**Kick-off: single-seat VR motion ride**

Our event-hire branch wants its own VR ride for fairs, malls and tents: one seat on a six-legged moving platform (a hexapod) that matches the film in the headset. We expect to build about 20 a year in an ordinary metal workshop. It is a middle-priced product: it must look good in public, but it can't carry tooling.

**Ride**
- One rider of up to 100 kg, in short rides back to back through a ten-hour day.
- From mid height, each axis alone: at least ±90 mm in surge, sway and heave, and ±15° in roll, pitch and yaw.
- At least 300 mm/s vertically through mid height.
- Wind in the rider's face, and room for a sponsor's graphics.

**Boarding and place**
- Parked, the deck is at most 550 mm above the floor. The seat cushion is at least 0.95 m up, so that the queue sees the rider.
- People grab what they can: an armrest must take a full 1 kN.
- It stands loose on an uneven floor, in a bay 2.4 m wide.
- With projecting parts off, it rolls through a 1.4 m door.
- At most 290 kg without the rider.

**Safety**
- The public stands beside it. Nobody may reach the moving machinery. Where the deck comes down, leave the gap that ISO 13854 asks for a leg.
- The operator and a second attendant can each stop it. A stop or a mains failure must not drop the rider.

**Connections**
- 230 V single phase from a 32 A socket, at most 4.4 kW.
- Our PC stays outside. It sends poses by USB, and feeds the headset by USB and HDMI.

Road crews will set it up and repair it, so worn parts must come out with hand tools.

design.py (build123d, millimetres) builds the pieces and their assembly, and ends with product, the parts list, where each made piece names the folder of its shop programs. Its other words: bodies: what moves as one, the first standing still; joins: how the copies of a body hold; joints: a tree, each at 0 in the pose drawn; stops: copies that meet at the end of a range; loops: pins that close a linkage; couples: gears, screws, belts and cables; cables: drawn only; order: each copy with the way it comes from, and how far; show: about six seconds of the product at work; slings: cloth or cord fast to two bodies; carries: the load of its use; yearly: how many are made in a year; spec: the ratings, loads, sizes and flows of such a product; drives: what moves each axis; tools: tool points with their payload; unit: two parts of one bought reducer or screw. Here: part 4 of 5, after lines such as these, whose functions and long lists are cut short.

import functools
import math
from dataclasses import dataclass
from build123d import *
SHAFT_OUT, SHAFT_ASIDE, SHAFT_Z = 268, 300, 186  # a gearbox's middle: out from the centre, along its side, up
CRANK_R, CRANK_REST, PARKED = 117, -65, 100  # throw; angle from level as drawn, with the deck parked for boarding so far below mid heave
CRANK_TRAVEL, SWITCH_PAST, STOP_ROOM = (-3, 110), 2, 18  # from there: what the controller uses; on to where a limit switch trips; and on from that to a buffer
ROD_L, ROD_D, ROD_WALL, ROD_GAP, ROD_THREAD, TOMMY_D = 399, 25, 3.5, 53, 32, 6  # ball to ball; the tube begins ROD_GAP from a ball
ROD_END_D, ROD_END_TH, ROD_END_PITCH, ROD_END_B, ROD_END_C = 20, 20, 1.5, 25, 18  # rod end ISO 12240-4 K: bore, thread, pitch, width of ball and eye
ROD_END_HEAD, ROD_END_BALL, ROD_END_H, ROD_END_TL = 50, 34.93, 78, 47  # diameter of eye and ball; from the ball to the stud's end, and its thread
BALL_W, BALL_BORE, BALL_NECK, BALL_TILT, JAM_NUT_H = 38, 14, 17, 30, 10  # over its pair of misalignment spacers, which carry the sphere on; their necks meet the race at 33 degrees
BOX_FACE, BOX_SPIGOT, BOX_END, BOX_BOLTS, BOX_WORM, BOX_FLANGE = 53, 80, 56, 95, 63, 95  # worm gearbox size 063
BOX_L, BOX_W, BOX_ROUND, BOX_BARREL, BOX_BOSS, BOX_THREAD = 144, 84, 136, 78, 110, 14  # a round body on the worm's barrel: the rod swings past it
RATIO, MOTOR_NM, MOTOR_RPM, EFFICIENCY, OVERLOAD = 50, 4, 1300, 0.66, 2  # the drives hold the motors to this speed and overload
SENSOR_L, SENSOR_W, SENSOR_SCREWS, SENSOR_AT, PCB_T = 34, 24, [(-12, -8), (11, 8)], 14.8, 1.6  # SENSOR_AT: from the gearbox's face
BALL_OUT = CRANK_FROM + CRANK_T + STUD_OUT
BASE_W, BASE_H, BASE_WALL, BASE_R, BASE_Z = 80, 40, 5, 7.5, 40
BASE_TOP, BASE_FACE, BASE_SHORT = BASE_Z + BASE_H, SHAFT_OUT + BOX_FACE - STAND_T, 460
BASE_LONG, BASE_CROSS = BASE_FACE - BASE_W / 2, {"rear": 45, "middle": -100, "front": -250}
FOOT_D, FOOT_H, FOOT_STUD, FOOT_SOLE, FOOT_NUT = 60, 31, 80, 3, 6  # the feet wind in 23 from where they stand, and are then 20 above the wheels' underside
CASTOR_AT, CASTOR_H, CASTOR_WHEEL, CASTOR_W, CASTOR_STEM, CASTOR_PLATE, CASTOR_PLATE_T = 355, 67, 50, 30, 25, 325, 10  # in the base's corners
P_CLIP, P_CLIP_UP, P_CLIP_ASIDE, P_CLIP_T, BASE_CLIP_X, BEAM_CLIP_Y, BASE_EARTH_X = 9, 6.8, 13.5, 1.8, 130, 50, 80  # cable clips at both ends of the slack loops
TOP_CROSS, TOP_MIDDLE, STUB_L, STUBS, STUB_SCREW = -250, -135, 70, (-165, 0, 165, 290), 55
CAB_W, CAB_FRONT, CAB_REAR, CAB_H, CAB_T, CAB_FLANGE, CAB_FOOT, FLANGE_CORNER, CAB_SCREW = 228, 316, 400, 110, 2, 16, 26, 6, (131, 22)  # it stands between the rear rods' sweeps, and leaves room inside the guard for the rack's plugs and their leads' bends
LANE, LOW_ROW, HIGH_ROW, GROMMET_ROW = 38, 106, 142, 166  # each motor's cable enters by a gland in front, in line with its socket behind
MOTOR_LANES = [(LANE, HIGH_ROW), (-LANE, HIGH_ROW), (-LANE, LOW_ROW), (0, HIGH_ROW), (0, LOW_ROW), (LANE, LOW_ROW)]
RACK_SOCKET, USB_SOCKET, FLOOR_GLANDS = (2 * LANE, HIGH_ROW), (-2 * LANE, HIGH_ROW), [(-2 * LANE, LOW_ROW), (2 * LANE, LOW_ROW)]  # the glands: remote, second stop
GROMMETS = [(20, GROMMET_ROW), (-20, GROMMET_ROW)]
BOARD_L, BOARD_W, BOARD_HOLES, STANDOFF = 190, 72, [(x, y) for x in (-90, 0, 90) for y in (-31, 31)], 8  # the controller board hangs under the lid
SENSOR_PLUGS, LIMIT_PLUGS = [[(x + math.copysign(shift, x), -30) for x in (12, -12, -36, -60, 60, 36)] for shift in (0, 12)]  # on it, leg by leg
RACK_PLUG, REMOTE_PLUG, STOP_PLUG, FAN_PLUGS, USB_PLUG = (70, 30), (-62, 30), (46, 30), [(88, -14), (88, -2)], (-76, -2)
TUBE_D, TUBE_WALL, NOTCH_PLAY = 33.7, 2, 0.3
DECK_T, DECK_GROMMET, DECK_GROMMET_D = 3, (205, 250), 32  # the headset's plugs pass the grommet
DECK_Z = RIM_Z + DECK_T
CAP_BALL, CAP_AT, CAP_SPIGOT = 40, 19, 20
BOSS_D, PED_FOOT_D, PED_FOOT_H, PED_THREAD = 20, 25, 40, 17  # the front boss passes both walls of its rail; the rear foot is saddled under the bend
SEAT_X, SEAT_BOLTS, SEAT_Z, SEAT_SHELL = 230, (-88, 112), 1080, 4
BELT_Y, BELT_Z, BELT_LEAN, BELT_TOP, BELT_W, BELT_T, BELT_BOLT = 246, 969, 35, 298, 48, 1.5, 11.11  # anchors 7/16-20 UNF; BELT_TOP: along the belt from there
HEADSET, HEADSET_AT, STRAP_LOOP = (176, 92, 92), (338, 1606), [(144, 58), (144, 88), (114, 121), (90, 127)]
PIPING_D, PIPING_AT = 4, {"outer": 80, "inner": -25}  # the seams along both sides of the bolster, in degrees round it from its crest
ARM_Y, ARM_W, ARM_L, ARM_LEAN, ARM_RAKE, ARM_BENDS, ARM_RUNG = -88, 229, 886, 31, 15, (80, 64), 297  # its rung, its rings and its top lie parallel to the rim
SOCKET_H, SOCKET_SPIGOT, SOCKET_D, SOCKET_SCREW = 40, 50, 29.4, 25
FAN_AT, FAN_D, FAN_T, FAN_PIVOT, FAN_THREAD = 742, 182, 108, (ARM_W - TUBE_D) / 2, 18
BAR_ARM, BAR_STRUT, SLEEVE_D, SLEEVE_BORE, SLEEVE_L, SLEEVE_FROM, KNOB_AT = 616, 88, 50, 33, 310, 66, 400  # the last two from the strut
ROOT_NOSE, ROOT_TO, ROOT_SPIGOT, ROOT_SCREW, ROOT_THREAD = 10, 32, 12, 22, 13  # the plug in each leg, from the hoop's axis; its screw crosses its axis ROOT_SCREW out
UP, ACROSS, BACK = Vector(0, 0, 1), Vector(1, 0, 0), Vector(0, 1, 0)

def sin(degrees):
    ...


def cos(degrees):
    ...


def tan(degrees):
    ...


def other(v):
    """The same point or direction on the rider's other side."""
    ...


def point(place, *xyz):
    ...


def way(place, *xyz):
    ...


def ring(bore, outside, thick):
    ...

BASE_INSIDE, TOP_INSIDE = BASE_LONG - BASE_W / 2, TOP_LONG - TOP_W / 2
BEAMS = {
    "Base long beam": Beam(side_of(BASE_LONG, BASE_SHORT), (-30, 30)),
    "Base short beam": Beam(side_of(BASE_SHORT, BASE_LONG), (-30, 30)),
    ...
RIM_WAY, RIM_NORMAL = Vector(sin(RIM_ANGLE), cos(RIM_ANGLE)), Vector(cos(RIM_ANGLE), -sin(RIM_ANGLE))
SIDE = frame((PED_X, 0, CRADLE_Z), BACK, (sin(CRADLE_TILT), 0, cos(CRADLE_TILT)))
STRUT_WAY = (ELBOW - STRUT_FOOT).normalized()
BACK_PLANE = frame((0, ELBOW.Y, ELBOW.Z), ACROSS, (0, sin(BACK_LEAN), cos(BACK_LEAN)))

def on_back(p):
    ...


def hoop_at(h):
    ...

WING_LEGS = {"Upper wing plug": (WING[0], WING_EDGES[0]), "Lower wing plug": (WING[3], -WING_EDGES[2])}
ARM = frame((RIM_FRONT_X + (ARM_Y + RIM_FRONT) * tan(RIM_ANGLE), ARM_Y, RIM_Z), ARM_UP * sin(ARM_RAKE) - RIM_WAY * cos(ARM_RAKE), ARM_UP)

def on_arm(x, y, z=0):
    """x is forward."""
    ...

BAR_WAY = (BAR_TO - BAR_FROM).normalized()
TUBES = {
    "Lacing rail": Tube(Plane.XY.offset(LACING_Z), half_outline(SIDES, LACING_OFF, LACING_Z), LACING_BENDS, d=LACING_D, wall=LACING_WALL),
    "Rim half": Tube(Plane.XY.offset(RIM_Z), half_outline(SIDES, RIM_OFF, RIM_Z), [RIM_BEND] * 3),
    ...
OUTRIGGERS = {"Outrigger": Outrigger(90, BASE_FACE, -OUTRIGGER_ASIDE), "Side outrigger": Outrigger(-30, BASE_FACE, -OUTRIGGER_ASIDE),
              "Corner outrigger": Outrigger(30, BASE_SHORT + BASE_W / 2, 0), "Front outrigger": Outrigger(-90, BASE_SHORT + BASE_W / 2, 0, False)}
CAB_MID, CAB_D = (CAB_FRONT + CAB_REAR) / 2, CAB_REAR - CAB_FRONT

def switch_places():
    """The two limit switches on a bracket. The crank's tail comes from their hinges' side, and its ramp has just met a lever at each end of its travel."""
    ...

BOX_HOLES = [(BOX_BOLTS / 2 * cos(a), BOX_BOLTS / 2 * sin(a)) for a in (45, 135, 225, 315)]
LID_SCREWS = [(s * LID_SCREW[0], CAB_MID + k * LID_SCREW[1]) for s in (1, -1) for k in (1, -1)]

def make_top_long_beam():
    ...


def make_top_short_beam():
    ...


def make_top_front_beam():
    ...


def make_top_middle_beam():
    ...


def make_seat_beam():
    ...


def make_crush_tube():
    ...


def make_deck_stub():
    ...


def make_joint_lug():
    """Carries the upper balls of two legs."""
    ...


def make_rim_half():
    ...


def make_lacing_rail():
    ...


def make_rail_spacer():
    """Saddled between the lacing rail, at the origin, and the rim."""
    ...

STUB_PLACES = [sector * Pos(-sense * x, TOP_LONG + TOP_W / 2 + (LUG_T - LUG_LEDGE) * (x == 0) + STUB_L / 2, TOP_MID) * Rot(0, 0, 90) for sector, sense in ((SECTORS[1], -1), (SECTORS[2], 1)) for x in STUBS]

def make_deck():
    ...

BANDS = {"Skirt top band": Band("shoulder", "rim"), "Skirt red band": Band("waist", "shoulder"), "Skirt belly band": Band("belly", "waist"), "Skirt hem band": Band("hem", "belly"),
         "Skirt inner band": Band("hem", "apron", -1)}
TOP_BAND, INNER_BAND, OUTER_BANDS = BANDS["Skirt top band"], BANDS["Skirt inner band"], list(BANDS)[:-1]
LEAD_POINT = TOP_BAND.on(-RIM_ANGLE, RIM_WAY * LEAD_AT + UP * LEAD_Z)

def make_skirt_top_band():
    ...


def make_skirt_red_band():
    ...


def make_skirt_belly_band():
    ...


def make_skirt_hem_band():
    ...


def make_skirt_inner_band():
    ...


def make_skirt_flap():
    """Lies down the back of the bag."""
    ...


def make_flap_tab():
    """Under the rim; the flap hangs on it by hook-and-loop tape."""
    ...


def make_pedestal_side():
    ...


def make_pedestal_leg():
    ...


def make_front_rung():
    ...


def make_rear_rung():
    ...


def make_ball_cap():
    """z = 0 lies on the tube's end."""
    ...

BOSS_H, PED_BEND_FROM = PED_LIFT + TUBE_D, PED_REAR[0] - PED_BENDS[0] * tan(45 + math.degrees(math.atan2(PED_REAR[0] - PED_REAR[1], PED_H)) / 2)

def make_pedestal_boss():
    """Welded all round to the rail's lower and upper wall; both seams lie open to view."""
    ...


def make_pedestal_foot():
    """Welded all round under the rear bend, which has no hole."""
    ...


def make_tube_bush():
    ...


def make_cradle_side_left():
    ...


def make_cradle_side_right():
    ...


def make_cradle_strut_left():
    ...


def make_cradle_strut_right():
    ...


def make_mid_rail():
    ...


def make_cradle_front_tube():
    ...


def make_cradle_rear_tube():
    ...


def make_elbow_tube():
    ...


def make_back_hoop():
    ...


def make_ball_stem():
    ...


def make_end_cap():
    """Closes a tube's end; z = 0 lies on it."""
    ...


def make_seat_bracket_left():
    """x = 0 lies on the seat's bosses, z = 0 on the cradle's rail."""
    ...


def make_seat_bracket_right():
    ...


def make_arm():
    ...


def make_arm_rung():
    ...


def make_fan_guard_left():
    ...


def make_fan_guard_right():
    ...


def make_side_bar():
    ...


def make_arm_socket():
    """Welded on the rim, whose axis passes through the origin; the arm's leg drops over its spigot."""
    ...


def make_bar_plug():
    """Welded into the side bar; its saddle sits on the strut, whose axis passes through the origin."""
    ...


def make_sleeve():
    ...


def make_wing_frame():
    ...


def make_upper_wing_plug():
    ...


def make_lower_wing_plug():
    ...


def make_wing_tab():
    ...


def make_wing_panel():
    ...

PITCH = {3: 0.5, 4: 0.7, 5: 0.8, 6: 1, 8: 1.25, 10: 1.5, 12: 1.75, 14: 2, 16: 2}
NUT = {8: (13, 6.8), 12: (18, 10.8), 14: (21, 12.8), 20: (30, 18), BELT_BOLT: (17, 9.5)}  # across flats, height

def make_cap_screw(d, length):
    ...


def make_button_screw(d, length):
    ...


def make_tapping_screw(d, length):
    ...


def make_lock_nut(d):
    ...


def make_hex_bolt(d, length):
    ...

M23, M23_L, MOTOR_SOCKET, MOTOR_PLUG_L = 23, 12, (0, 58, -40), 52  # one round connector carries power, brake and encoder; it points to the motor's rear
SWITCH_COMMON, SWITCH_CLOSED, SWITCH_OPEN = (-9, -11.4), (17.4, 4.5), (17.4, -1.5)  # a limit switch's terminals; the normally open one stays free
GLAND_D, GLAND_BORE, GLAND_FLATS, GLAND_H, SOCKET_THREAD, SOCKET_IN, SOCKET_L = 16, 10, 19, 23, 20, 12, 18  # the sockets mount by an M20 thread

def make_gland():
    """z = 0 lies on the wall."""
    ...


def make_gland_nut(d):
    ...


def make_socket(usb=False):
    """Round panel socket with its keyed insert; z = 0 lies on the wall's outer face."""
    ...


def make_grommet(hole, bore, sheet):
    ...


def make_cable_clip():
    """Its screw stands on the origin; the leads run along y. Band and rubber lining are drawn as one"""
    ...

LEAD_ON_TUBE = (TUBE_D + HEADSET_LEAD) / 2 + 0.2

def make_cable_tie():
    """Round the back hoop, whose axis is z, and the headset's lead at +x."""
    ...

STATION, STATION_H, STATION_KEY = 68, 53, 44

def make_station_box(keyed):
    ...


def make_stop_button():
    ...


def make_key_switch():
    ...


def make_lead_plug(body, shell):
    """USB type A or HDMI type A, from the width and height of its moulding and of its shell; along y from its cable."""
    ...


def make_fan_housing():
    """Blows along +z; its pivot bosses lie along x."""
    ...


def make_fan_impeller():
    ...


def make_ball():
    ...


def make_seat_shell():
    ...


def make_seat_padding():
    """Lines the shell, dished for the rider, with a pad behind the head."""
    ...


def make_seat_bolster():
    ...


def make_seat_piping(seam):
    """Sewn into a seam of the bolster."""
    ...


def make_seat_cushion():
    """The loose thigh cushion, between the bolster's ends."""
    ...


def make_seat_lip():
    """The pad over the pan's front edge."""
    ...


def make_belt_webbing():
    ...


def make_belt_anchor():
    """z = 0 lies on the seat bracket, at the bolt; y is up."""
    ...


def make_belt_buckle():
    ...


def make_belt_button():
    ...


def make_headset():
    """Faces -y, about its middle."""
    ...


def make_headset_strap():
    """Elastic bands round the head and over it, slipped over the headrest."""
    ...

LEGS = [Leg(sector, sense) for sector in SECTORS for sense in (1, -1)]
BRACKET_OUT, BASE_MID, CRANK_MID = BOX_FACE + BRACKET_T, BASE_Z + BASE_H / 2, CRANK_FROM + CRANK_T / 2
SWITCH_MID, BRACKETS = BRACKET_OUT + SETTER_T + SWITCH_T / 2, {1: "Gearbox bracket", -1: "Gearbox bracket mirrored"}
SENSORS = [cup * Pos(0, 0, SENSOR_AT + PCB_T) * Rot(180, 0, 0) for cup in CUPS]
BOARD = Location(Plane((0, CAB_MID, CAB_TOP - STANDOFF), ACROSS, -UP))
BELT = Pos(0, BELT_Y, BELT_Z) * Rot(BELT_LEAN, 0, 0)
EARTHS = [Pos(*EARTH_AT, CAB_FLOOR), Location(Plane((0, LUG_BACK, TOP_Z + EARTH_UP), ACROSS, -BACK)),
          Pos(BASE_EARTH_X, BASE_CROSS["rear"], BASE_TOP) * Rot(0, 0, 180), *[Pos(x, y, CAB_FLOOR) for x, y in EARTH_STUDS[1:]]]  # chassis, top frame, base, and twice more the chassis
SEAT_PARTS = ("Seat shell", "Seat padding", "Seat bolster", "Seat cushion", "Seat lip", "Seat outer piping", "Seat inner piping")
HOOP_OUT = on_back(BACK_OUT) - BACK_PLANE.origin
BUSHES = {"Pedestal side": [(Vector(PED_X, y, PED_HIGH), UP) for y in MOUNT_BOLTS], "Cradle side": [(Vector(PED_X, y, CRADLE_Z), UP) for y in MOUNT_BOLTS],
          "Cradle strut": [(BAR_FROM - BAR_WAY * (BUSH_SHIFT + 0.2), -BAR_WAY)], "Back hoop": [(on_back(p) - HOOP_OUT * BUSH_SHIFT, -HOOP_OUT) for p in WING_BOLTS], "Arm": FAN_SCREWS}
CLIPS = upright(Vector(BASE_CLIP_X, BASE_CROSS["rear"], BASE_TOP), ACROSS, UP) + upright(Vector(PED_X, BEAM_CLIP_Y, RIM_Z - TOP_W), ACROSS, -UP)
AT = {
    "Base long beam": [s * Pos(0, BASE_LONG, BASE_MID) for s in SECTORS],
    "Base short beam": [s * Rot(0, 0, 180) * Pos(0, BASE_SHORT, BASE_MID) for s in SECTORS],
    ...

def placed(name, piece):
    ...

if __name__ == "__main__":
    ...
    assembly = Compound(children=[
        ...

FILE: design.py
        *placed("Board screw", make_cap_screw(3, 5)),  # Board screw
        *placed("Cable gland", make_gland()),  # Cable gland
        *placed("Gland nut", make_gland_nut(GLAND_D)),  # Gland nut
        *placed("Motor socket", make_socket()),  # Motor socket
        *placed("Rack socket", make_socket()),  # Rack socket
        *placed("Data socket", make_socket(usb=True)),  # Data socket
        *placed("Socket nut", make_gland_nut(SOCKET_THREAD)),  # Socket nut
        *placed("Cabinet grommet", make_grommet(25, 19, CAB_T)),  # Cabinet grommet
        *placed("Cable clip", make_cable_clip()),  # Cable clip
        *placed("Base clip screw", make_button_screw(5, 8)),  # Base clip screw
        *placed("Clip screw", make_tapping_screw(4.8, 13)),  # Clip screw
        *placed("Remote box", make_station_box(True)),  # Remote box
        *placed("Remote stop button", make_stop_button()),  # Remote stop button
        *placed("Remote key switch", make_key_switch()),  # Remote key switch
        *placed("Stop box", make_station_box(False)),  # Stop box
        *placed("Stop button", make_stop_button()),  # Stop button
        *placed("Data plug", make_lead_plug((16, 8), (12, 4.5))),  # Data plug
        *placed("Video plug", make_lead_plug((20, 11), (13.9, 4.5))),  # Video plug
        *placed("Top long beam", make_top_long_beam()),  # Top long beam
        *placed("Top short beam", make_top_short_beam()),  # Top short beam
        *placed("Top front beam", make_top_front_beam()),  # Top front beam
        *placed("Top middle beam", make_top_middle_beam()),  # Top middle beam
        *placed("Seat beam", make_seat_beam()),  # Seat beam
        *placed("Crush tube", make_crush_tube()),  # Crush tube
        *placed("Deck stub", make_deck_stub()),  # Deck stub
        *placed("Joint lug", make_joint_lug()),  # Joint lug
        *placed("Deck", make_deck()),  # Deck
        *placed("Rim half", make_rim_half()),  # Rim half
        *placed("Lacing rail", make_lacing_rail()),  # Lacing rail
        *placed("Rail spacer", make_rail_spacer()),  # Rail spacer
        *placed("Deck screw", make_tapping_screw(4.8, 13)),  # Deck screw
        *placed("Deck grommet", make_grommet(DECK_GROMMET_D, 25, DECK_T)),  # Deck grommet
        *placed("Skirt top band", make_skirt_top_band()),  # Skirt top band
        *placed("Skirt red band", make_skirt_red_band()),  # Skirt red band
        *placed("Skirt belly band", make_skirt_belly_band()),  # Skirt belly band
        *placed("Skirt hem band", make_skirt_hem_band()),  # Skirt hem band
        *placed("Skirt inner band", make_skirt_inner_band()),  # Skirt inner band
        *placed("Skirt flap", make_skirt_flap()),  # Skirt flap
        *placed("Flap tab", make_flap_tab()),  # Flap tab
        *placed("Pedestal side", make_pedestal_side()),  # Pedestal side
        *placed("Pedestal leg", make_pedestal_leg()),  # Pedestal leg
        *placed("Front rung", make_front_rung()),  # Front rung
        *placed("Rear rung", make_rear_rung()),  # Rear rung
        *placed("Ball cap", make_ball_cap()),  # Ball cap
        *placed("Pedestal boss", make_pedestal_boss()),  # Pedestal boss
        *placed("Pedestal foot", make_pedestal_foot()),  # Pedestal foot
        *placed("Pedestal washer", ring(10.5, 30, 2.5)),  # Pedestal washer
        *placed("Pedestal bolt", make_cap_screw(10, 60)),  # Pedestal bolt
        *placed("Cradle side left", make_cradle_side_left()),  # Cradle side left
        *placed("Cradle side right", make_cradle_side_right()),  # Cradle side right
        *placed("Cradle strut left", make_cradle_strut_left()),  # Cradle strut left
        *placed("Cradle strut right", make_cradle_strut_right()),  # Cradle strut right
        *placed("Mid rail", make_mid_rail()),  # Mid rail
        *placed("Cradle front tube", make_cradle_front_tube()),  # Cradle front tube
        *placed("Cradle rear tube", make_cradle_rear_tube()),  # Cradle rear tube
        *placed("Elbow tube", make_elbow_tube()),  # Elbow tube
        *placed("Back hoop", make_back_hoop()),  # Back hoop
        *placed("Tube bush", make_tube_bush()),  # Tube bush
        *placed("End cap", make_end_cap()),  # End cap
        *placed("Ball stem", make_ball_stem()),  # Ball stem
        *placed("Ball", make_ball()),  # Ball
        *placed("Seat bracket left", make_seat_bracket_left()),  # Seat bracket left
        *placed("Seat bracket right", make_seat_bracket_right()),  # Seat bracket right
        *placed("Cradle bolt", make_button_screw(8, 85)),  # Cradle bolt
        *placed("Cradle nut", make_lock_nut(8)),  # Cradle nut
        *placed("Seat shell", make_seat_shell()),  # Seat shell
        *placed("Seat padding", make_seat_padding()),  # Seat padding
        *placed("Seat bolster", make_seat_bolster()),  # Seat bolster
        *placed("Seat cushion", make_seat_cushion()),  # Seat cushion
        *placed("Seat lip", make_seat_lip()),  # Seat lip
        *placed("Seat outer piping", make_seat_piping("outer")),  # Seat outer piping
        *placed("Seat inner piping", make_seat_piping("inner")),  # Seat inner piping
        *placed("Seat screw", make_button_screw(8, 20)),  # Seat screw
        *placed("Belt webbing", make_belt_webbing()),  # Belt webbing
        *placed("Belt anchor", make_belt_anchor()),  # Belt anchor
        *placed("Belt buckle", make_belt_buckle()),  # Belt buckle
        *placed("Belt button", make_belt_button()),  # Belt button
        *placed("Belt bolt", make_hex_bolt(BELT_BOLT, 22)),  # Belt bolt
        *placed("Belt nut", make_lock_nut(BELT_BOLT)),  # Belt nut
        *placed("Headset", make_headset()),  # Headset
        *placed("Headset strap", make_headset_strap()),  # Headset strap
        *placed("Arm socket", make_arm_socket()),  # Arm socket
        *placed("Arm", make_arm()),  # Arm
        *placed("Arm rung", make_arm_rung()),  # Arm rung
        *placed("Fan guard left", make_fan_guard_left()),  # Fan guard left
        *placed("Fan guard right", make_fan_guard_right()),  # Fan guard right
        *placed("Side bar", make_side_bar()),  # Side bar
        *placed("Bar plug", make_bar_plug()),  # Bar plug
        *placed("Sleeve", make_sleeve()),  # Sleeve
        *placed("Arm screw", make_button_screw(6, 20)),  # Arm screw
        *placed("Bar screw", make_button_screw(8, 55)),  # Bar screw
        *placed("Fan housing", make_fan_housing()),  # Fan housing
        *placed("Fan impeller", make_fan_impeller()),  # Fan impeller
        *placed("Fan screw", make_button_screw(8, 50)),  # Fan screw
        *placed("Wing frame", make_wing_frame()),  # Wing frame
        *placed("Upper wing plug", make_upper_wing_plug()),  # Upper wing plug
        *placed("Lower wing plug", make_lower_wing_plug()),  # Lower wing plug
        *placed("Wing tab", make_wing_tab()),  # Wing tab
        *placed("Wing panel", make_wing_panel()),  # Wing panel
        *placed("Panel screw", make_button_screw(5, 8)),  # Panel screw
        *placed("Wing screw", make_button_screw(8, 45)),  # Wing screw
        *placed("Cable tie", make_cable_tie()),  # Cable tie
    ])


# ================================================================ pieces
def copies(name, *numbers):
    return [f"{name}-{n}" for n in numbers or range(1, len(AT[name]) + 1)]


def of_leg(n, *names):
    """Leg n's share of the copies of each piece."""
    return [copy for name in names for each in [len(AT[name]) // len(LEGS)] for copy in copies(name, *range((n - 1) * each + 1, n * each + 1))]


def xyz(v):
    return [round(c, 4) + 0.0 for c in Vector(v)]


def made(material, finish, *names, **more):
    return {name: {"folder": name.lower().replace(" ", "_"), "material": material, "finish": finish, **more} for name in names}


def bought(what, material, finish, grams, *threads, **more):
    return {"bought": what, "material": material, "finish": finish, "grams": grams, **({"threads": list(threads)} if threads else {}), **more}


def thread(d, start, end, male=False, pitch=None, hand=None):
    return {"male": male, "d": d, "pitch": pitch or PITCH[d], "from": xyz(start), "to": xyz(end), **({"hand": hand} if hand else {})}


STEEL, STAINLESS, POLISHED, BLACK = "mild steel S235", "stainless steel 304", "chrome", "black paint"
GEARMOTOR = "worm gearbox 063, 50:1, 135 N m, with AC servo motor 80 x 80, 1 kW, 4 N m, 230 V, encoder and spring-applied brake 24 V"
ROD_END = "rod end M20 x 1.5, male, {}-hand, bore 20, 42.5 kN"
MICROSWITCH, FOOT, CASTOR = "limit microswitch with leaf lever, 5 A 250 V", "levelling foot M12 x 80, base 60, rubber pad, 500 kg", "swivel castor 50 x 30, stem M12 x 25, 150 kg"
BUSH = "polyurethane buffer bush 25 x 16, 95 Shore A, bonded on a steel sleeve for M8"
PAD, WIND_FAN, BUCKET, LAP_BELT = "rubber buffer 40 x 20, stud M8 x 23", "fan motor 24 V 18 W with its impeller in a basket", "bucket seat, side mounted", "two-point lap belt"
REMOTE, STOP_STATION, VR_SET = "hand-held control station with emergency stop 2 NC and spring-return key switch, 5 m lead", "hand-held emergency stop button, 2 NC, 5 m lead", "VR headset, USB and HDMI"
FASTENERS = {  # screws in tapped metal get medium thread locker; the earth screws take a toothed washer instead, which is not drawn
    "Foot nut": "ISO4035 M12", "Castor nut": "ISO7040 M12", "Guard screw": "ISO7380 M6x12", "Drive dowel": "ISO2338 8x20", "Drive screw": "ISO10642 M10x20",
    "Gearbox screw": "ISO10642 M8x20", "Sensor screw": "TAPPING 2.2x6.5", "Cup screw": "ISO7380 M8x20", "Clamp screw": "ISO4762 M10x50", "End screw": "ISO7380 M8x20",
    "Switch screw": "ISO4762 M3x14", "Setting screw": "ISO7380 M5x12", "Buffer screw": "ISO7380 M8x25", "Keeper screw": "ISO10642 M8x30",
    "Lug bolt": "ISO4762 M14x100", "Lug nut": "ISO7040 M14", "Cabinet screw": "ISO4762 M6x12", "Lid screw": "ISO4762 M4x8", "Clinch nut": "CLINCH M4", "Earth screw": "ISO4762 M4x6", "Board screw": "ISO4762 M3x5",
    "Base clip screw": "ISO7380 M5x8", "Clip screw": "TAPPING 4.8x13", "Deck screw": "TAPPING 4.8x13", "Pedestal bolt": "ISO4762 M10x60", "Cradle bolt": "ISO7380 M8x85",
    "Cradle nut": "ISO7040 M8", "Seat screw": "ISO7380 M8x20", "Arm screw": "ISO7380 M6x20", "Bar screw": "ISO7380 M8x55", "Fan screw": "ISO7380 M8x50", "Panel screw": "ISO7380 M5x8",
    "Wing screw": "ISO7380 M8x45"}
PANEL_THREAD = thread(SOCKET_THREAD, (0, 0, 0), (0, 0, -SOCKET_IN), True, 1.5)
STUD, ROD_HANDS = ((0, 0, -ROD_END_H), (0, 0, ROD_END_TL - ROD_END_H)), {"Lower": "right", "Upper": "left"}
PIECES = {
    **made(STEEL, BLACK, *BEAMS, *OUTRIGGERS, "Post cap", "Castor plate", "Drive stand", "Crank guard left", "Crank guard right", "Crush tube", "Joint lug", "Seat bracket left",
           "Seat bracket right"),
    **made("steel C45", "blackened steel", "Crank shaft"),
    **made("structural steel S355", "zinc steel", "Crank", "Push rod"),

    **made(STEEL, "zinc steel", *BRACKETS.values(), "Switch plate", "End washer"),
    **made("alloy steel 42CrMo4", "blackened steel", "Crank stud", "Ball keeper", "Ball cone"),
    **made("brass C360", "brass", "Magnet plug"),
    **made("PA12", "dark grey plastic", "Sensor cup"),
    **made("FR4", "green plastic", "Sensor board", "Controller board"),
    **made("galvanised steel DX51D", "zinc steel", "Cabinet chassis", "Cabinet side", "Cabinet lid"),
    **made(STAINLESS, POLISHED, *[name for name in TUBES if name in AT], "Cradle side left", "Cradle side right", "Cradle strut left", "Cradle strut right",
           "Fan guard left", "Fan guard right", "Ball cap", "Pedestal boss", "Pedestal foot", "Tube bush", "End cap", "Arm socket", "Bar plug", *WING_LEGS, "Wing tab", "Flap tab", "Rail spacer"),
    **made(STAINLESS, "#5b82bd chrome", "Deck"),  # blue mirror sheet
    **made("foam", "#e01812 foam", "Sleeve"),
    **made("ABS", "black plastic", "Wing panel"),
    **made("rubber EPDM", "black rubber", "Guard apron left", "Guard apron right"),
    **made("fabric", "black fabric", "Skirt top band", "Skirt belly band", "Skirt hem band", "Skirt inner band", "Skirt flap"),
    **made("fabric", "#e01812 fabric", "Skirt red band"),
    **{name: {"bought": size} for name, size in FASTENERS.items()},
    "Foot stud": bought(FOOT, "zinc steel", "zinc steel", 94.6, thread(12, (0, 0, 0), (0, 0, FOOT_STUD), True)),
    "Foot base": bought(FOOT, "PA6", "black plastic", 25.9),
    "Castor fork": bought(CASTOR, "zinc steel", "zinc steel", 260, thread(12, (0, 0, 0), (0, 0, CASTOR_STEM), True)),
    "Castor wheel": bought(CASTOR, "PA6", "grey plastic", 62),
    "Park pad stud": bought(PAD, "zinc steel", "zinc steel", 27, thread(8, (0, 0, 0), (0, 0, -23), True)),
    "Park pad": bought(PAD, "rubber NR", "black rubber", 22),
    "Crank buffer": bought(BUSH, "TPU", "#c8641e rubber", 6.8),
    "Buffer sleeve": bought(BUSH, "zinc steel", "zinc steel", 7.2),
    "Gearbox case": bought(GEARMOTOR, "aluminium A380", "#2f5f9e paint", 2650, *[thread(8, (x, s * BOX_FACE, z), (x, s * (BOX_FACE - BOX_THREAD), z)) for x, z in BOX_HOLES for s in (1, -1)]),
    "Worm wheel": bought(GEARMOTOR, "phosphor bronze", "bronze", 1900),
    "Worm": bought(GEARMOTOR, "case-hardening steel 16MnCr5", "steel", 570),
    "Output bearing": bought(GEARMOTOR, "bearing steel 100Cr6", "steel", 245),
    "Output seal": bought(GEARMOTOR, "rubber NBR", "black rubber", 17),
    "Worm bearing": bought(GEARMOTOR, "bearing steel 100Cr6", "steel", 116),
    "Motor housing": bought(GEARMOTOR, "aluminium A380", "black paint", 2000, thread(M23, MOTOR_SOCKET, Vector(MOTOR_SOCKET) - UP * M23_L, True, 1)),
    "Motor brake": bought(GEARMOTOR, "aluminium A380", "black paint", 620),
    "Motor encoder": bought(GEARMOTOR, "aluminium A380", "black paint", 130),
    "Motor rotor": bought(GEARMOTOR, "steel C45", "steel", 850),
    "Motor plug": bought("M23 hybrid servo plug, 630 V 20 A, on its cable", "zinc", "nickel", 110, thread(M23, (0, 0, 0), (0, 0, M23_L), pitch=1)),
    "Wheel key": bought("parallel key DIN6885 A 8 x 7 x 80, steel C45", "steel C45", "steel", 34),
    "Crank key": bought("parallel key DIN6885 B 10 x 8 x 20, steel C45", "steel C45", "steel", 12.5),
    "Sensor magnet": bought("neodymium disc magnet 6 x 3, magnetised across its diameter", "neodymium", "nickel", 0.6),
    "Pedestal washer": bought("large or penny washer ISO7093 M10, 30 x 2.5, zinc steel", "mild steel", "zinc steel", 12.17),
    "Apron screw": bought("flanged button head screw ISO7380-2 M5 x 8", "alloy steel", "blackened steel", 2.5, thread(5, (0, 0, 0), (0, 0, -8), True)),
    "Cup limiter": bought("knurled heat-set compression limiter for M8, 8.4 x 11 x 8", "brass", "brass", 2.7),  # its knurl stands 0.3 proud and is not drawn
    "Circlip": bought("shaft circlip DIN 471 25 x 1.2, groove 23.9 x 1.3", "spring steel", "blackened steel", 1.9, flexible=True),
    "Limit switch": bought(MICROSWITCH, "PBT-GF30", "black plastic", 6.1),
    "Limit switch lever": bought(MICROSWITCH, "stainless spring steel 301", "stainless steel", 0.5, flexible=True),
    **{f"{end} eye": bought(ROD_END.format(hand), "zinc steel", "zinc steel", 246.3, thread(ROD_END_TH, *STUD, True, ROD_END_PITCH, hand)) for end, hand in ROD_HANDS.items()},
    **{f"{end} ball": bought(ROD_END.format(hand), "bearing steel", "chrome", 93.7) for end, hand in ROD_HANDS.items()},
    **{f"{end} jam nut": bought(f"thin nut ISO 8675 M20 x 1.5, {hand}-hand", "zinc steel", "zinc steel", 35.9, thread(ROD_END_TH, (0, 0, 0), (0, 0, JAM_NUT_H), False, ROD_END_PITCH, hand))
       for end, hand in ROD_HANDS.items()},
    "Ball spacer": bought("hardened high-misalignment spacer for a rod end, bore 20 to 14, 38 over the pair, 30 degrees", "stainless steel 420", "stainless steel", 22),
    "Earth lug": bought("ring terminal M4, 6 mm2", "copper", "tin", 1),
    "Standoff": bought("hexagon standoff M3 x 8, tapped through", "brass", "brass", 1.2, thread(3, (0, 0, 0), (0, 0, STANDOFF))),
    "Cable gland": bought("cable gland M16 x 1.5, 4.5 to 10 mm", "PA6", "grey plastic", 6, thread(GLAND_D, (0, 0, 0), (0, 0, -8), True, 1.5)),
    "Gland nut": bought("gland lock nut M16 x 1.5", "PA6", "grey plastic", 1.3, thread(GLAND_D, (0, 0, 0), (0, 0, 5), pitch=1.5)),
    "Motor socket": bought("M23 hybrid servo panel socket, 630 V 20 A, M20 mount", "zinc", "nickel", 50, PANEL_THREAD),
    "Rack socket": bought("M23 signal panel socket, 11 poles and earth, 8 A, M20 mount", "zinc", "nickel", 50, PANEL_THREAD),
    "Data socket": bought("USB B panel socket with a 0.3 m lead to USB C, M20 mount", "PA6", "black plastic", 16, PANEL_THREAD),
    "Socket nut": bought("lock nut M20 x 1.5, brass", "brass", "nickel", 11, thread(SOCKET_THREAD, (0, 0, 0), (0, 0, 5), pitch=1.5)),
    "Cabinet grommet": bought("rubber grommet, hole 25, bore 19", "rubber", "black rubber", 3, flexible=True),
    "Deck grommet": bought("rubber grommet, hole 32, bore 25", "rubber", "black rubber", 4, flexible=True),
    "Cable clip": bought("rubber-lined steel cable clip for a 9 mm bundle, one screw", "zinc steel", "zinc steel", 6),
    "Cable tie": bought("cable tie 4.8 x 200, nylon, 220 N", "PA6", "black plastic", 1, flexible=True),  # its head is not drawn
    "Remote box": bought(REMOTE, "PC", "yellow plastic", 210),
    "Remote stop button": bought(REMOTE, "PC", "red plastic", 40),
    "Remote key switch": bought(REMOTE, "zinc", "chrome", 45),
    "Stop box": bought(STOP_STATION, "PC", "yellow plastic", 130),
    "Stop button": bought(STOP_STATION, "PC", "red plastic", 40),
    "Data plug": bought("USB plug, moulded on its lead", "PVC", "black plastic", 6),
    "Video plug": bought("HDMI plug, moulded on its lead", "PVC", "black plastic", 10),
    "Ball": bought("hollow ball 60 x 1.5, polished", STAINLESS, POLISHED, 128),
    "Seat shell": bought(BUCKET, "PA6-GF30", "#d8261a plastic", 5200, *[thread(8, (s * SEAT_X, y, SEAT_Z), (s * (SEAT_X - 18), y, SEAT_Z)) for s in (1, -1) for y in SEAT_BOLTS]),
    "Seat padding": bought(BUCKET, "foam", "#18181a plastic", 1900),
    "Seat bolster": bought(BUCKET, "foam", "#18181a plastic", 600),
    "Seat cushion": bought(BUCKET, "foam", "#18181a plastic", 250),
    "Seat lip": bought(BUCKET, "foam", "#18181a plastic", 100),
    **{f"Seat {seam} piping": bought(BUCKET, "fabric", "#3a1c1c fabric", 20) for seam in PIPING_AT},
    "Belt webbing": bought(LAP_BELT, "fabric", "black fabric", 60),
    "Belt anchor": bought(LAP_BELT, "zinc steel", "zinc steel", 55),
    "Belt buckle": bought(LAP_BELT, "zinc steel", "black plastic", 240),
    "Belt button": bought(LAP_BELT, "ABS", "red plastic", 4),
    "Belt bolt": bought("seat belt bolt 7/16-20 UNF x 22", "zinc steel", "zinc steel", 29, thread(BELT_BOLT, (0, 0, 0), (0, 0, -22), True, 1.27)),
    "Belt nut": bought("nylon-insert nut 7/16-20 UNF", "zinc steel", "zinc steel", 13, thread(BELT_BOLT, (0, 0, 0), (0, 0, NUT[BELT_BOLT][1]), pitch=1.27)),
    "Headset": bought(VR_SET, "ABS", "black plastic", 410),
    "Headset strap": bought(VR_SET, "fabric", "black fabric", 30),
    "Fan housing": bought(WIND_FAN, "PP", "black plastic", 700, *[thread(8, (s * FAN_PIVOT, 0, 0), (s * (FAN_PIVOT - FAN_THREAD), 0, 0)) for s in (1, -1)]),
    "Fan impeller": bought(WIND_FAN, "PP", "black plastic", 120),
}

# ================================================================ bodies and joins
SIX, THREE, TWO = range(1, 7), range(1, 4), (1, 2)
NAMES = list(AT)
TOP_PIECES = [name for name in NAMES[NAMES.index("Top long beam"):] if name not in ("Fan impeller", *list(BANDS)[1:])] + ["Upper ball", "Ball cone", "Lug bolt", "Lug nut"]
ON_CRANK = ("Worm wheel", "Crank shaft", "Wheel key", "Crank key", "Circlip", "Magnet plug", "Sensor magnet", "Crank", "Clamp screw", "End washer", "End screw",
            "Lower ball", "Crank stud", "Ball keeper", "Keeper screw")
BODIES = {  # the skirt's top band and flap move with the platform, and the rest stands with the base; the cloth is laced to both and folds between them
    "base": copies("Base long beam"),
    **{f"rotor {n}": of_leg(n, "Worm", "Motor rotor") for n in SIX},
    **{f"crank {n}": of_leg(n, *ON_CRANK) + copies("Ball spacer", 2 * n - 1, 2 * n) for n in SIX},
    **{f"rod {n}": of_leg(n, "Push rod", "Lower eye", "Upper eye", "Lower jam nut", "Upper jam nut") for n in SIX},
    "platform": [copy for name in TOP_PIECES for copy in copies(name)] + copies("Ball spacer", *range(13, 25)) + ["Earth lug-2", "Earth screw-2"] + copies("Cable clip", 3, 4),
    **{f"fan {n}": copies("Fan impeller", n) for n in TWO},
}


def joined(how, a, b, pairs):
    return [[f"{a}-{i}", f"{b}-{j}", how] for i, j in pairs]


def welds(a, b, pairs=None):
    """Without pairs, the copies of a are shared out evenly among those of b."""
    return joined("weld", a, b, pairs or [(i + 1, i * len(AT[b]) // len(AT[a]) + 1) for i in range(len(AT[a]))])


def bushes(tube, *among):
    """The numbers of the bushes in that tube, on side 1 or 2."""
    tubes = [(name, n) for name, places in BUSHES.items() for n in TWO for _ in places]
    return [k for k, (name, n) in enumerate(tubes, 1) if name == tube and n in among]


HEXAGON, TO_SIDES, TO_BOTH = [(i, j) for i in THREE for j in THREE if i != j], [(1, 2), (1, 3)], [(1, 1), (1, 2)]
HANDS = ("left", "right")
JOINS = [
    *welds("Base short beam", "Base long beam", HEXAGON), *[weld for name in BASE_CROSS for weld in welds(f"Base {name} beam", "Base long beam", TO_SIDES)],
    *welds("Outrigger", "Base long beam", [(1, 1), (2, 1)]), *welds("Side outrigger", "Base long beam", [(1, 3), (2, 2)]),
    *welds("Corner outrigger", "Base short beam", [(1, 2), (2, 3)]), *welds("Front outrigger", "Base short beam"),
    *welds("Park post", "Base short beam"), *welds("Post cap", "Park post"), *welds("Castor plate", "Base long beam", HEXAGON), *welds("Castor plate", "Base short beam"),
    *welds("Drive stand", "Base long beam"), *joined("press", "Drive dowel", "Drive stand", [(k, n) for n in SIX for k in (2 * n - 1, 2 * n)]),
    *joined("glue", "Magnet plug", "Crank shaft", zip(SIX, SIX)), *joined("glue", "Sensor magnet", "Magnet plug", zip(SIX, SIX)),
    *joined("press", "Cup limiter", "Sensor cup", [(k, n) for n in SIX for k in (2 * n - 1, 2 * n)]),
    *joined("press", "Clinch nut", "Cabinet side", [(1, 1), (2, 1), (3, 2), (4, 2)]), *[[copy, "Cabinet chassis-1", "press"] for copy in copies("Clinch nut")[len(LID_SCREWS):]],
    *welds("Top short beam", "Top long beam", HEXAGON), *welds("Top front beam", "Top long beam", TO_SIDES), *welds("Top middle beam", "Seat beam", TO_BOTH),
    *welds("Seat beam", "Top long beam", [(1, 1), (2, 1), (1, 3), (2, 2)]), *welds("Joint lug", "Top long beam"), *welds("Crush tube", "Seat beam"),
    *[[f"Deck stub-{k + 1}", f"{'Top long beam' if STUBS[k % len(STUBS)] else 'Joint lug'}-{2 + k // len(STUBS)}", "weld"] for k in range(len(STUB_PLACES))],
    *welds("Rim half", "Deck"), *welds("Rim half", "Rim half", [(1, 2)]), *welds("Rail spacer", "Rim half"), *welds("Rail spacer", "Lacing rail"), *welds("Arm socket", "Rim half"),
    *welds("Pedestal leg", "Pedestal side"), *welds("Ball cap", "Pedestal side"), *welds("Pedestal boss", "Pedestal side"), *welds("Pedestal foot", "Pedestal side"),
    *[weld for name in ("Front rung", "Rear rung") for weld in welds(name, "Pedestal side", [(i, j) for i in TWO for j in TWO])],
    *[[copy, f"Cradle side {hand}-1", "weld"] for n, hand in zip(TWO, HANDS) for copy in (
        f"Cradle strut {hand}-1", f"Mid rail-{n}", "Cradle front tube-1", "Cradle rear tube-1", "Elbow tube-1", "Back hoop-1", f"Ball stem-{n}", *copies("End cap", 2 * n - 1, 2 * n))],
    *[[f"Mid rail-{n}", f"Cradle strut {hand}-1", "weld"] for n, hand in zip(TWO, HANDS)],
    *welds("Ball", "Ball stem"), *welds("Ball stem", "Side bar", [(3, 1), (4, 2)]),
    *welds("Arm rung", "Arm"), *[weld for hand in HANDS for weld in welds(f"Fan guard {hand}", "Arm")],
    *welds("Side bar", "Arm"), *welds("Bar plug", "Side bar"), *joined("press", "Sleeve", "Side bar", zip(TWO, TWO)),
    *[weld for name in (*WING_LEGS, "Wing tab") for weld in welds(name, "Wing frame")],
    *[[f"Tube bush-{k}", copy, "weld"] for n, hand in zip(TWO, HANDS)
      for tube, copy in zip(BUSHES, (f"Pedestal side-{n}", f"Cradle side {hand}-1", f"Cradle strut {hand}-1", "Back hoop-1", f"Arm-{n}")) for k in bushes(tube, n)],
    *[[copy, "Back hoop-1", "tie"] for copy in copies("Cable tie")],
    ["Headset strap-1", "Seat shell-1", "tie"],  # the rider wears the headset; between rides its strap is slipped over the headrest
    *[[f"{a}-1", f"{b}-1", "sew"] for a, b in zip(BANDS, list(BANDS)[1:])],
    *[[f"{band}-1", "Skirt flap-1", "sew"] for band in OUTER_BANDS],  # sewn along one edge; the other closes by hook-and-loop tape
    *[tie for n, hand in zip(TWO, HANDS) for tie in (["Skirt top band-1", f"Lacing rail-{n}", "tie"], ["Skirt inner band-1", f"Guard apron {hand}-1", "tie"])],  # laced on
    ["Skirt flap-1", "Flap tab-1", "glue"],  # self-adhesive hook-and-loop tape
    *welds("Flap tab", "Rim half", TO_BOTH),
]

# ================================================================ motion
# Each axis alone, from mid heave: surge, sway and heave 100 mm, roll and pitch 18 degrees, yaw 19. The controller cuts back a mixed pose until its shares of these add up to 1.3
# and the cranks are within their travel. The rod ends then tilt 24 degrees at most, and less than their 30 when any one crank runs on to its buffer.
# Several cranks at opposite ends at once would ask more of them: the controller allows no such pose, and stops the ride when a crank's sensor strays from its command.
# With a 100 kg rider a crank holds 59 N m level, 104 leaning fully back and 130 at worst; a drive is rated 132,
# and breaks away with 160 at the worm's starting efficiency of 0.4. The park pads catch a deck that falls beyond the switches.
CRANK_NM, PIVOT = MOTOR_NM * RATIO * EFFICIENCY, Vector(0, 50, DECK_Z)
SWIVEL = {"tilt": [-BALL_TILT, BALL_TILT], "lean": [-BALL_TILT, BALL_TILT], "turn": [-180, 180]}  # a rod end by itself turns all round, and tilts so far in any direction


def hinge(name, on, at, **more):
    return {"name": name, "type": "hinge", "on": on, "moves": name, "at": xyz(at.position), "axis": xyz(way(at, 0, 0, 1)), **more}


JOINTS = [
    *[hinge(f"crank {n}", "base", leg.flat(CRANK_MID), range=list(CRANK_TRAVEL)) for n, leg in zip(SIX, LEGS)],
    *[hinge(f"rotor {n}", "base", leg.worm) for n, leg in zip(SIX, LEGS)],
    *[{"name": f"lower ball {n}", "type": "ball", "on": f"crank {n}", "moves": f"rod {n}", "at": xyz(leg.low), "axis": xyz(leg.out), "range": SWIVEL} for n, leg in zip(SIX, LEGS)],
    {"name": "upper ball 1", "type": "ball", "on": "rod 1", "moves": "platform", "at": xyz(LEGS[0].top), "axis": xyz(LEGS[0].stud), "range": SWIVEL},
    *[hinge(f"fan {n}", "platform", at) for n, at in zip(TWO, AT["Fan impeller"])],
]


def pose(surge=0, sway=0, heave=0, roll=0, pitch=0, yaw=0):
    """The six crank angles that put the platform there, from mid heave. It tilts about the pivot on the deck, and yaws about the middle of the legs."""
    platform, angles = Pos(sway, -surge, PARKED + heave) * Pos(PIVOT) * Rot(pitch, roll, 0) * Pos(-PIVOT) * Rot(0, 0, yaw), {}
    for n, leg in zip(SIX, LEGS):
        to = point(leg.flat(BALL_OUT).inverse() * platform, *leg.top)
        spread = math.acos((to.dot(to) + CRANK_R ** 2 - ROD_L ** 2) / (2 * CRANK_R * math.hypot(to.X, to.Y)))
        angles[f"crank {n}"] = round(math.degrees(math.atan2(to.Y, to.X) - spread) - CRANK_REST, 1) + 0.0
    return angles


RIDE = [pose(heave=90), pose(surge=50, pitch=-13), pose(surge=-50, pitch=12), pose(sway=50, roll=-14), pose(sway=-50, roll=14), pose(yaw=16), pose(yaw=-16), pose(heave=-PARKED)]


# ================================================================ order of assembly
def put(name, *numbers, by=(0, 0, 1), far=80, also=()):
    """Steps that bring copies in along a direction of their own; copies that come the same way share a step. also: the other parts of a bought unit."""
    steps = {}
    for n in numbers or range(1, len(AT[name]) + 1):
        steps.setdefault(tuple(xyz(way(AT[name][n - 1], *by))), []).extend(f"{part}-{n}" for part in (name, *also))
    return [{"put": group, "from": list(come), "travel": far} for come, group in steps.items()]


def bring(names, come=UP, far=80):
    return [{"put": names, "from": xyz(come), "travel": far}]


def lower(*names, far=80):
    return [step for name in names for step in bring(copies(name), far=far)]


def aside(name, steps, come=UP, far=80, path=()):
    """Built on the bench, then brought in as one."""
    return [{"group": name, "steps": steps}, {"put": [f"@{name}"], **({"path": [xyz(move) for move in path]} if path else {"from": xyz(come), "travel": far})}]


def numbers(n, each):
    return range((n - 1) * each + 1, n * each + 1)


def drive_steps(n):
    """A drive is built on the bench, where its switches are set and its angle sensor is zeroed. It hangs on its dowels while its four screws go in."""
    out = LEGS[n - 1].out
    unit = of_leg(n, *[name for name, piece in PIECES.items() if piece.get("bought") == GEARMOTOR])
    shaft = put("Crank shaft", n) + put("Wheel key", n, far=10) + put("Magnet plug", n, far=20) + put("Sensor magnet", n, far=10)
    sensor = put("Sensor cup", n) + put("Cup limiter", *numbers(n, 2), far=30) + put("Sensor board", n, far=30) + put("Sensor screw", *numbers(n, 2), far=20)
    switches = (bring(of_leg(n, "Switch plate"), out, 30) + put("Setting screw", *numbers(n, 2), far=20) + bring(of_leg(n, "Limit switch", "Limit switch lever"), out, 20)
                + put("Switch screw", *numbers(n, 4), far=20) + put("Crank buffer", *numbers(n, 2), far=30, also=["Buffer sleeve"]) + put("Buffer screw", *numbers(n, 2), far=30))
    crank = (put("Crank key", n, far=10) + bring(copies("Crank", n), out, 30) + put("Clamp screw", n, far=55) + put("End washer", n, far=10) + put("End screw", n, far=25)
             + bring(copies("Crank stud", n), out, 30))
    bench = (bring(unit) + aside(f"shaft {n}", shaft, out, 130) + put("Circlip", n, far=15) + aside(f"sensor {n}", sensor, -out, 20) + put("Cup screw", *numbers(n, 2), far=25)
             + put(BRACKETS[LEGS[n - 1].sense], (n + 1) // 2, far=40) + put("Gearbox screw", *numbers(n, 4), far=25) + crank + switches)
    return aside(f"drive {n}", bench, path=[out * 35, UP * 300]) + put("Drive screw", *numbers(n, 4), far=25) + put("Motor plug", n, far=15)


def rod_steps(n):
    """A rod is set to length on the bench, with the spacers in its balls. It slides on to its crank's stud, and is bolted to the lug."""
    ends = [put(f"{end} eye", n, also=[f"{end} ball"]) + bring(copies(f"{end} jam nut", n), way(AT[f"{end} eye"][n - 1], 0, 0, -1), 30) + put("Ball spacer", *numbers(k, 2), far=15)
            for end, k in zip(ROD_HANDS, (n, n + 6))]
    run = way(AT["Upper eye"][n - 1], 0, 0, 1)
    bench = put("Push rod", n) + aside(f"lower end {n}", ends[0], -run, 30) + aside(f"upper end {n}", ends[1], run, 30)
    return (put("Ball cone", 2 * n - 1, by=(0, 0, -1), far=15) + aside(f"rod set {n}", bench, LEGS[n - 1].out, 60) + put("Ball keeper", n, far=15) + put("Keeper screw", n, far=35)
            + put("Ball cone", 2 * n, far=15) + put("Lug bolt", n, far=105) + put("Lug nut", n, far=25))


def bush_steps(tube, *among):
    return put("Tube bush", *bushes(tube, *among), far=TUBE_D + 5)


def pedestal_side_steps(n):
    return (put("Pedestal side", n) + bush_steps("Pedestal side", n) + bring(copies("Pedestal leg", n), -BACK, 60) + put("Ball cap", *numbers(n, 2), far=CAP_SPIGOT + 5)
            + put("Pedestal boss", n, by=(0, 0, -1), far=BOSS_H + 5) + put("Pedestal foot", n, by=(0, 0, -1), far=PED_FOOT_H))


def cradle_side_steps(n):
    flip = (Vector, other)[n - 1]
    return (put(f"Cradle side {HANDS[n - 1]}") + bush_steps("Cradle side", n) + bring(copies(f"Cradle strut {HANDS[n - 1]}"), BACK, 120) + bush_steps("Cradle strut", n)
            + [{"put": copies("Mid rail", n), "path": [xyz(flip(move)) for move in (STRUT_WAY * 62, -BACK * 17, SIDE.z_dir * 50)]}]
            + put("End cap", *numbers(n, 2), far=10) + put("Ball stem", n, by=(1, 0, 0), far=20) + put("Ball", n, far=20))


def arm_steps(n):
    flip = (Vector, other)[n - 1]
    up, out, bar = flip(ARM.y_dir), -flip(ARM.z_dir), flip(BAR_WAY)
    bench = (put("Arm", n) + bush_steps("Arm", n) + bring(copies("Arm rung", n), -up, ARM_RUNG)
             + each(lambda hand: put(f"Fan guard {hand}", *numbers(n, 2), by=(0, 1, 0), far=20), HANDS)
             + bring(copies("Side bar", n), -bar, 20) + put("Ball stem", n + 2, by=(1, 0, 0), far=20) + put("Ball", n + 2, far=20) + bring(copies("Bar plug", n), -bar, 20)
             + bring(copies("Sleeve", n), -bar, SLEEVE_FROM + SLEEVE_L)
             + [{"put": copies("Fan housing", n) + copies("Fan impeller", n), "path": [xyz(out * 7), xyz(-up * 220), xyz(out * 100)]}] + put("Fan screw", *numbers(n, 2), far=55))
    return aside(f"arm {n}", bench, up, SOCKET_SPIGOT + 10) + put("Arm screw", *numbers(n, 2), far=25) + put("Bar screw", n, far=60)


def wing_steps(n):
    out, front = (Vector, other)[n - 1](HOOP_OUT), BACK_PLANE.z_dir
    plugs = [step for name in WING_LEGS for step in put(name, n, by=(0, 0, -1), far=ROOT_SPIGOT + 5)]
    bench = put("Wing frame", n) + plugs + bring(copies("Wing tab", *numbers(n, 3)), -front, 20) + bring(copies("Wing panel", n), front, 30) + put("Panel screw", *numbers(n, 3), far=12)
    return aside(f"wing {n}", bench, out, 30) + put("Wing screw", *numbers(n, 2), far=50)


def side_steps(n):
    return aside(f"cabinet side {n}", put("Cabinet side", n) + put("Clinch nut", *numbers(n, 2), far=10), far=220)


def each(steps, among):
    return [step for n in among for step in steps(n)]


BELT_PARTS = ("Belt webbing", "Belt anchor", "Belt buckle", "Belt button")
ORDER = [
    *lower("Base long beam", "Base short beam", *[f"Base {name} beam" for name in BASE_CROSS], *OUTRIGGERS, "Castor plate", "Drive stand", "Park post", "Post cap"),
    *each(lambda n: aside(f"foot {n}", put("Foot stud", n, also=["Foot base"]) + put("Foot nut", n, far=FOOT_STUD), -UP, FOOT_STUD), SIX),
    *put("Castor fork", by=(0, 0, -1), far=40, also=["Castor wheel"]), *lower("Castor nut", far=20), *put("Park pad stud", far=30, also=["Park pad"]),
    *put("Earth lug", 3, far=10), *put("Earth screw", 3, far=10), *put("Cable clip", 1, 2, far=10), *put("Base clip screw", far=20), *put("Drive dowel", far=25),
    *each(drive_steps, SIX),
    *aside("cabinet", [*lower("Cabinet chassis"), *bring(copies("Clinch nut")[len(LID_SCREWS):], -UP, 10), *put("Earth lug", 1, 4, 5, far=10), *put("Earth screw", 1, 4, 5, far=10),
                       *[step for name in ("Cable gland", "Motor socket", "Rack socket", "Data socket", "Cabinet grommet") for step in put(name, far=15)],
                       *put("Gland nut", by=(0, 0, -1), far=15), *put("Socket nut", by=(0, 0, -1), far=15)], far=300),
    *each(side_steps, TWO), *put("Cabinet screw", far=15),
    *aside("lid", [*put("Cabinet lid"), *put("Standoff", far=10), *put("Board screw", *SIX, far=10), *put("Controller board", far=20), *put("Board screw", *numbers(2, 6), far=30)]),
    *put("Lid screw", far=15),
    # The top frame stands on three props of the assembly fixture until its rods are on
    *aside("top frame", [*lower("Top long beam", "Top short beam", "Top front beam", "Seat beam", "Top middle beam", "Crush tube"),
                         *put("Joint lug", by=(0, 0, -1), far=20), *lower("Deck stub"), *put("Earth lug", 2, far=10), *put("Earth screw", 2, far=10),
                         *put("Cable clip", 3, 4, far=10), *put("Clip screw", far=20)]),
    *each(rod_steps, SIX),
    *bring(["Crank guard left-1"], ACROSS, 650), *bring(["Crank guard right-1"], -ACROSS, 650),
    *bring(["Guard apron left-1"], ACROSS, 650), *bring(["Guard apron right-1"], -ACROSS, 650),
    *put("Guard screw", far=15), *put("Apron screw", far=15),  # the guard's screws go in through the apron's holes
    *aside("deck", [*put("Deck"), *put("Rim half", by=(1, 0, 0), far=30), *bring(copies("Rail spacer"), -UP, 20),
                    *each(lambda n: bring(copies("Lacing rail", n), -UP, 20), TWO), *bring(copies("Flap tab"), -UP, 20),
                    *put("Arm socket", far=20), *put("Deck grommet", far=10)]), *put("Deck screw", far=20),
    *aside("pedestal", [*pedestal_side_steps(1), *bring(copies("Front rung") + copies("Rear rung"), -ACROSS, 20), *aside("pedestal side", pedestal_side_steps(2), -ACROSS, 20)]),
    *put("Pedestal washer", far=10), *put("Pedestal bolt", far=75),
    *aside("cradle", [*cradle_side_steps(1), *bring(["Cradle front tube-1", "Cradle rear tube-1", "Elbow tube-1"], -ACROSS, 20), *aside("cradle side", cradle_side_steps(2), -ACROSS, 20),
                      *put("Back hoop", by=(0, 1, 0), far=30), *bush_steps("Back hoop", *TWO)]),
    *lower("Seat bracket left", "Seat bracket right", far=30), *put("Cradle bolt", far=90), *put("Cradle nut", far=20),
    *each(wing_steps, TWO), *each(arm_steps, TWO),
    {"put": [f"{name}-1" for name in SEAT_PARTS], "path": [xyz(UP * 10), xyz((0, -200, 300))]}, *put("Seat screw", far=25),
    *bring([copy for name in BELT_PARTS for copy in copies(name)], way(BELT, 0, 0, 1), 300), *put("Belt bolt", far=160), *put("Belt nut", far=20),
    *bring(["Headset-1", "Headset strap-1"], far=120),
    {"put": copies("Cable tie"), "in_place": "tied"},
    # bands and flap are sewn together first; the skirt is wrapped round as one and laced on
    *[{"put": copies(name), "in_place": "wound"} for name in (*list(BANDS)[::-1], "Skirt flap")],
    *bring(["Remote box-1", "Remote stop button-1", "Remote key switch-1"]), *bring(["Stop box-1", "Stop button-1"]), *lower("Data plug", "Video plug"),
]

# ================================================================ cables
def cable(d, *runs, finish="black rubber"):
    """Each run is a body and the corners that the cable takes on it. Corners are rounded; from one run to the next the cable hangs free."""
    through = []
    for body, *corners in runs:
        points = [Vector(c) for c in corners]
        legs = [b - a for a, b in zip(points, points[1:])]
        through.append([body, xyz(points[0]), xyz(legs[0].normalized())])
        for p, come, go in zip(points[1:], legs, legs[1:]):
            reach = min(max(3.5 * d * tan(come.get_angle(go) / 2), 2 * d), *[leg.length * (0.95 if leg is legs[0] or leg is legs[-1] else 0.49) for leg in (come, go)])
            through += [[body, xyz(p + leg.normalized() * reach * sense), xyz(leg.normalized())] for leg, sense in ((come, -1), (go, 1))]
        through.append([body, xyz(points[-1]), xyz(legs[-1].normalized())])
    return {"d": d, "finish": finish, "through": through}


DUCT_FROM, DUCT_Z, UNDER_Z = CAB_FRONT + 32, 160, 432  # wires run under the controller board, and under the top frame
LEG_SIDES, LEG_ROWS = (1, -1, -1, -1, 1, 1), (0, 0, 1, 2, 2, 1)  # where each leg stands: the sign of x, and rear, middle or front
BEAM_LANES = {3: -LANE, 4: -12, 5: 12, 6: LANE}  # where the side motors' cables lie on the cross beams
RISE = (BASE_CROSS["rear"] + BASE_W / 2 + 20, BASE_INSIDE - 30)  # between these the cables climb from the beams


def board_plug(at):
    """Down to the duct from a plug of the controller board."""
    plug = point(BOARD, *at, PCB_T)
    return [plug, Vector(plug.X, plug.Y, DUCT_Z)]


def inward(n, k, plug=None):
    """From between the rear motors into the cabinet, as the k-th lead in grommet n, and on to its plug."""
    x, z = GROMMETS[n - 1]
    at = Vector(x + 6 * cos(45 * k), CAB_FRONT, z + 6 * sin(45 * k))
    return [Vector(at.X, RISE[1], at.Z), at + BACK * 10, Vector(at.X, DUCT_FROM, DUCT_Z)] + ([board_plug(plug)[1] - BACK * 26, *board_plug(plug)[::-1]] if plug else [])


def motor_cable(n):
    """Power, brake and encoder in one screened cable, from the motor's plug through its gland to its socket."""
    leg, plug, (x, z) = LEGS[n - 1], AT["Motor plug"][n - 1], MOTOR_LANES[n - 1]
    run = [point(plug, 0, 0, MOTOR_PLUG_L), point(plug, 0, 0, MOTOR_PLUG_L + 45)]
    if n in BEAM_LANES:
        lying = BASE_TOP + 5
        run += [point(leg.sector, leg.sense * 22, SHAFT_OUT, HIGH_ROW), point(leg.sector, leg.sense * 22, 140, lying + 15), (BEAM_LANES[n], -20 if n in (3, 6) else -55, lying),
                (BEAM_LANES[n], RISE[0], lying), (x, RISE[1], z)]
    else:
        run[1:] = [point(plug, 0, 0, MOTOR_PLUG_L + 58), (x, SHAFT_OUT + 20, z)]
    return cable(10, ("base", *run, (x, CAB_REAR - SOCKET_IN, z)), finish="orange rubber")


def leg_leads(n):
    """The angle sensor's lead, a jumper between the two limit switches' common tabs, and their lead over the gearbox, which forks to both normally closed tabs.
    All keep to the side away from the rod."""
    leg, side, clear = LEGS[n - 1], LEG_SIDES[n - 1], BOX_ROUND / 2 + 8
    behind, level = -BOX_FACE - SENSOR_AT + 1.5, leg.flat(SWITCH_MID)
    low, high = [[[point(level * at, x, y) for y in (pin, -far)] for x, pin, far in ((SWITCH_COMMON[0], SWITCH_COMMON[1] - 2, 26), (SWITCH_CLOSED[0] + 5.6, SWITCH_CLOSED[1], 34))] for at in switch_places()]
    turn = point(leg.flat(behind), 130, 0)
    row = LEG_ROWS[n - 1]
    via = ([], [turn - leg.out * 70], [(side * 40, BASE_CROSS["middle"] - 60, BASE_TOP + 3), (side * 25, RISE[0], BASE_TOP + 3)])[row]
    grommet, k = 1 + (side < 0), 2 * row
    over = [point(leg.flat(out), x, y) for out, x, y in ((SWITCH_MID, -36, 108), (30, -36, 108), (-40, 20, clear + 10), (behind, clear, 40), (behind, 96, 4))]
    sheath = [*over, turn + UP * 4, *via, *inward(grommet, k + 1, LIMIT_PLUGS[n - 1])]  # both cores lie in it, up to their plug
    return [cable(4, ("base", point(SENSORS[n - 1], SENSOR_L / 2 - 3, 0, PCB_T + 1.5), turn, *via, *inward(grommet, k, SENSOR_PLUGS[n - 1]))),
            cable(3, ("base", *high[0], point(level, -90, -57), point(level, -68, 88), *low[0][::-1])),
            cable(3, ("base", *high[1], point(level, -97, -66), point(level, -74, 104), *sheath)),
            cable(3, ("base", *low[1], *sheath))]

def floor_lead(box, gland, plug):
    """From a hand-held stop, under the skirt's hem and up to its gland."""
    (x, z), start, rise = FLOOR_GLANDS[gland], Vector(box[0], box[1] - STATION / 2 - 14, 16), CAB_REAR + GLAND_H + 22
    return cable(6, ("base", start, start - BACK * 50, (x, 780, 3), (x, rise, 3), (x, rise, z), (x, CAB_MID, z), *board_plug(plug)[::-1]))


def from_socket(at, far):
    return [Vector(at[0], CAB_REAR - SOCKET_IN - back, at[1]) for back in (0, far)]


def slack_loop(n, shift, before, after):
    """The two runs of a lead that lies in the clip on the rear cross beam, and after a slack loop in the one under a seat beam. The clips come 600 apart at most; the loop is 750 long."""
    flip = (Vector, other)[n - 1]
    base, beam = [point(CLIPS[k], shift - P_CLIP_ASIDE, 0, P_CLIP_UP) for k in (n - 1, n + 1)]
    return (("base", *before, base + BACK * 60, base - BACK * 35, flip((75 + 2 * shift, -140, BASE_TOP + 15))),
            ("platform", flip((205, -60, UNDER_Z)), beam - BACK * 28, beam + BACK * 22, flip((205, 110, UNDER_Z)), *after))


def fan_lead(n):
    flip = (Vector, other)[n - 1]
    on_platform = [(170, 150, UNDER_Z), (130, 100, UNDER_Z), (130, -118, UNDER_Z), LEAD_POINT - RIM_NORMAL * 50, LEAD_POINT + RIM_NORMAL * 30, on_arm(0, 80, -34), on_arm(-20, ARM_RUNG, -24),
                   on_arm(-45, 480, -40), on_arm(0, FAN_AT - FAN_D / 2 - 50, 10), on_arm(0, FAN_AT - FAN_D / 2, 10)]
    plug, outside = board_plug(FAN_PLUGS[n - 1]), inward(n, 6)[0]
    return cable(4, *slack_loop(n, 2.5, [*plug, (outside.X, plug[1].Y, DUCT_Z), outside], [flip(p) for p in on_platform]), finish="white rubber")


def earth_lead(*runs):
    return cable(5, *runs, finish="green rubber")


def from_lug(n):
    return [point(EARTHS[n - 1], 0, y, 2.5) for y in (-15, -45)]


def from_stud(n, grommet):
    """From a stud on the cabinet's floor, up between the motors' cables, and out by that grommet."""
    barrel, outside = from_lug(n)[0], inward(grommet, 7)[0]
    return [barrel, *[Vector(p.X, DUCT_FROM, p.Z) for p in (barrel, outside)], outside]


UP_THE_HOOP = [on_back(hoop_at(h)) - BACK_PLANE.z_dir * LEAD_ON_TUBE for h in (150, 440)]
HEAD_TOP = HEADSET_AT[1] + HEADSET[2] / 2
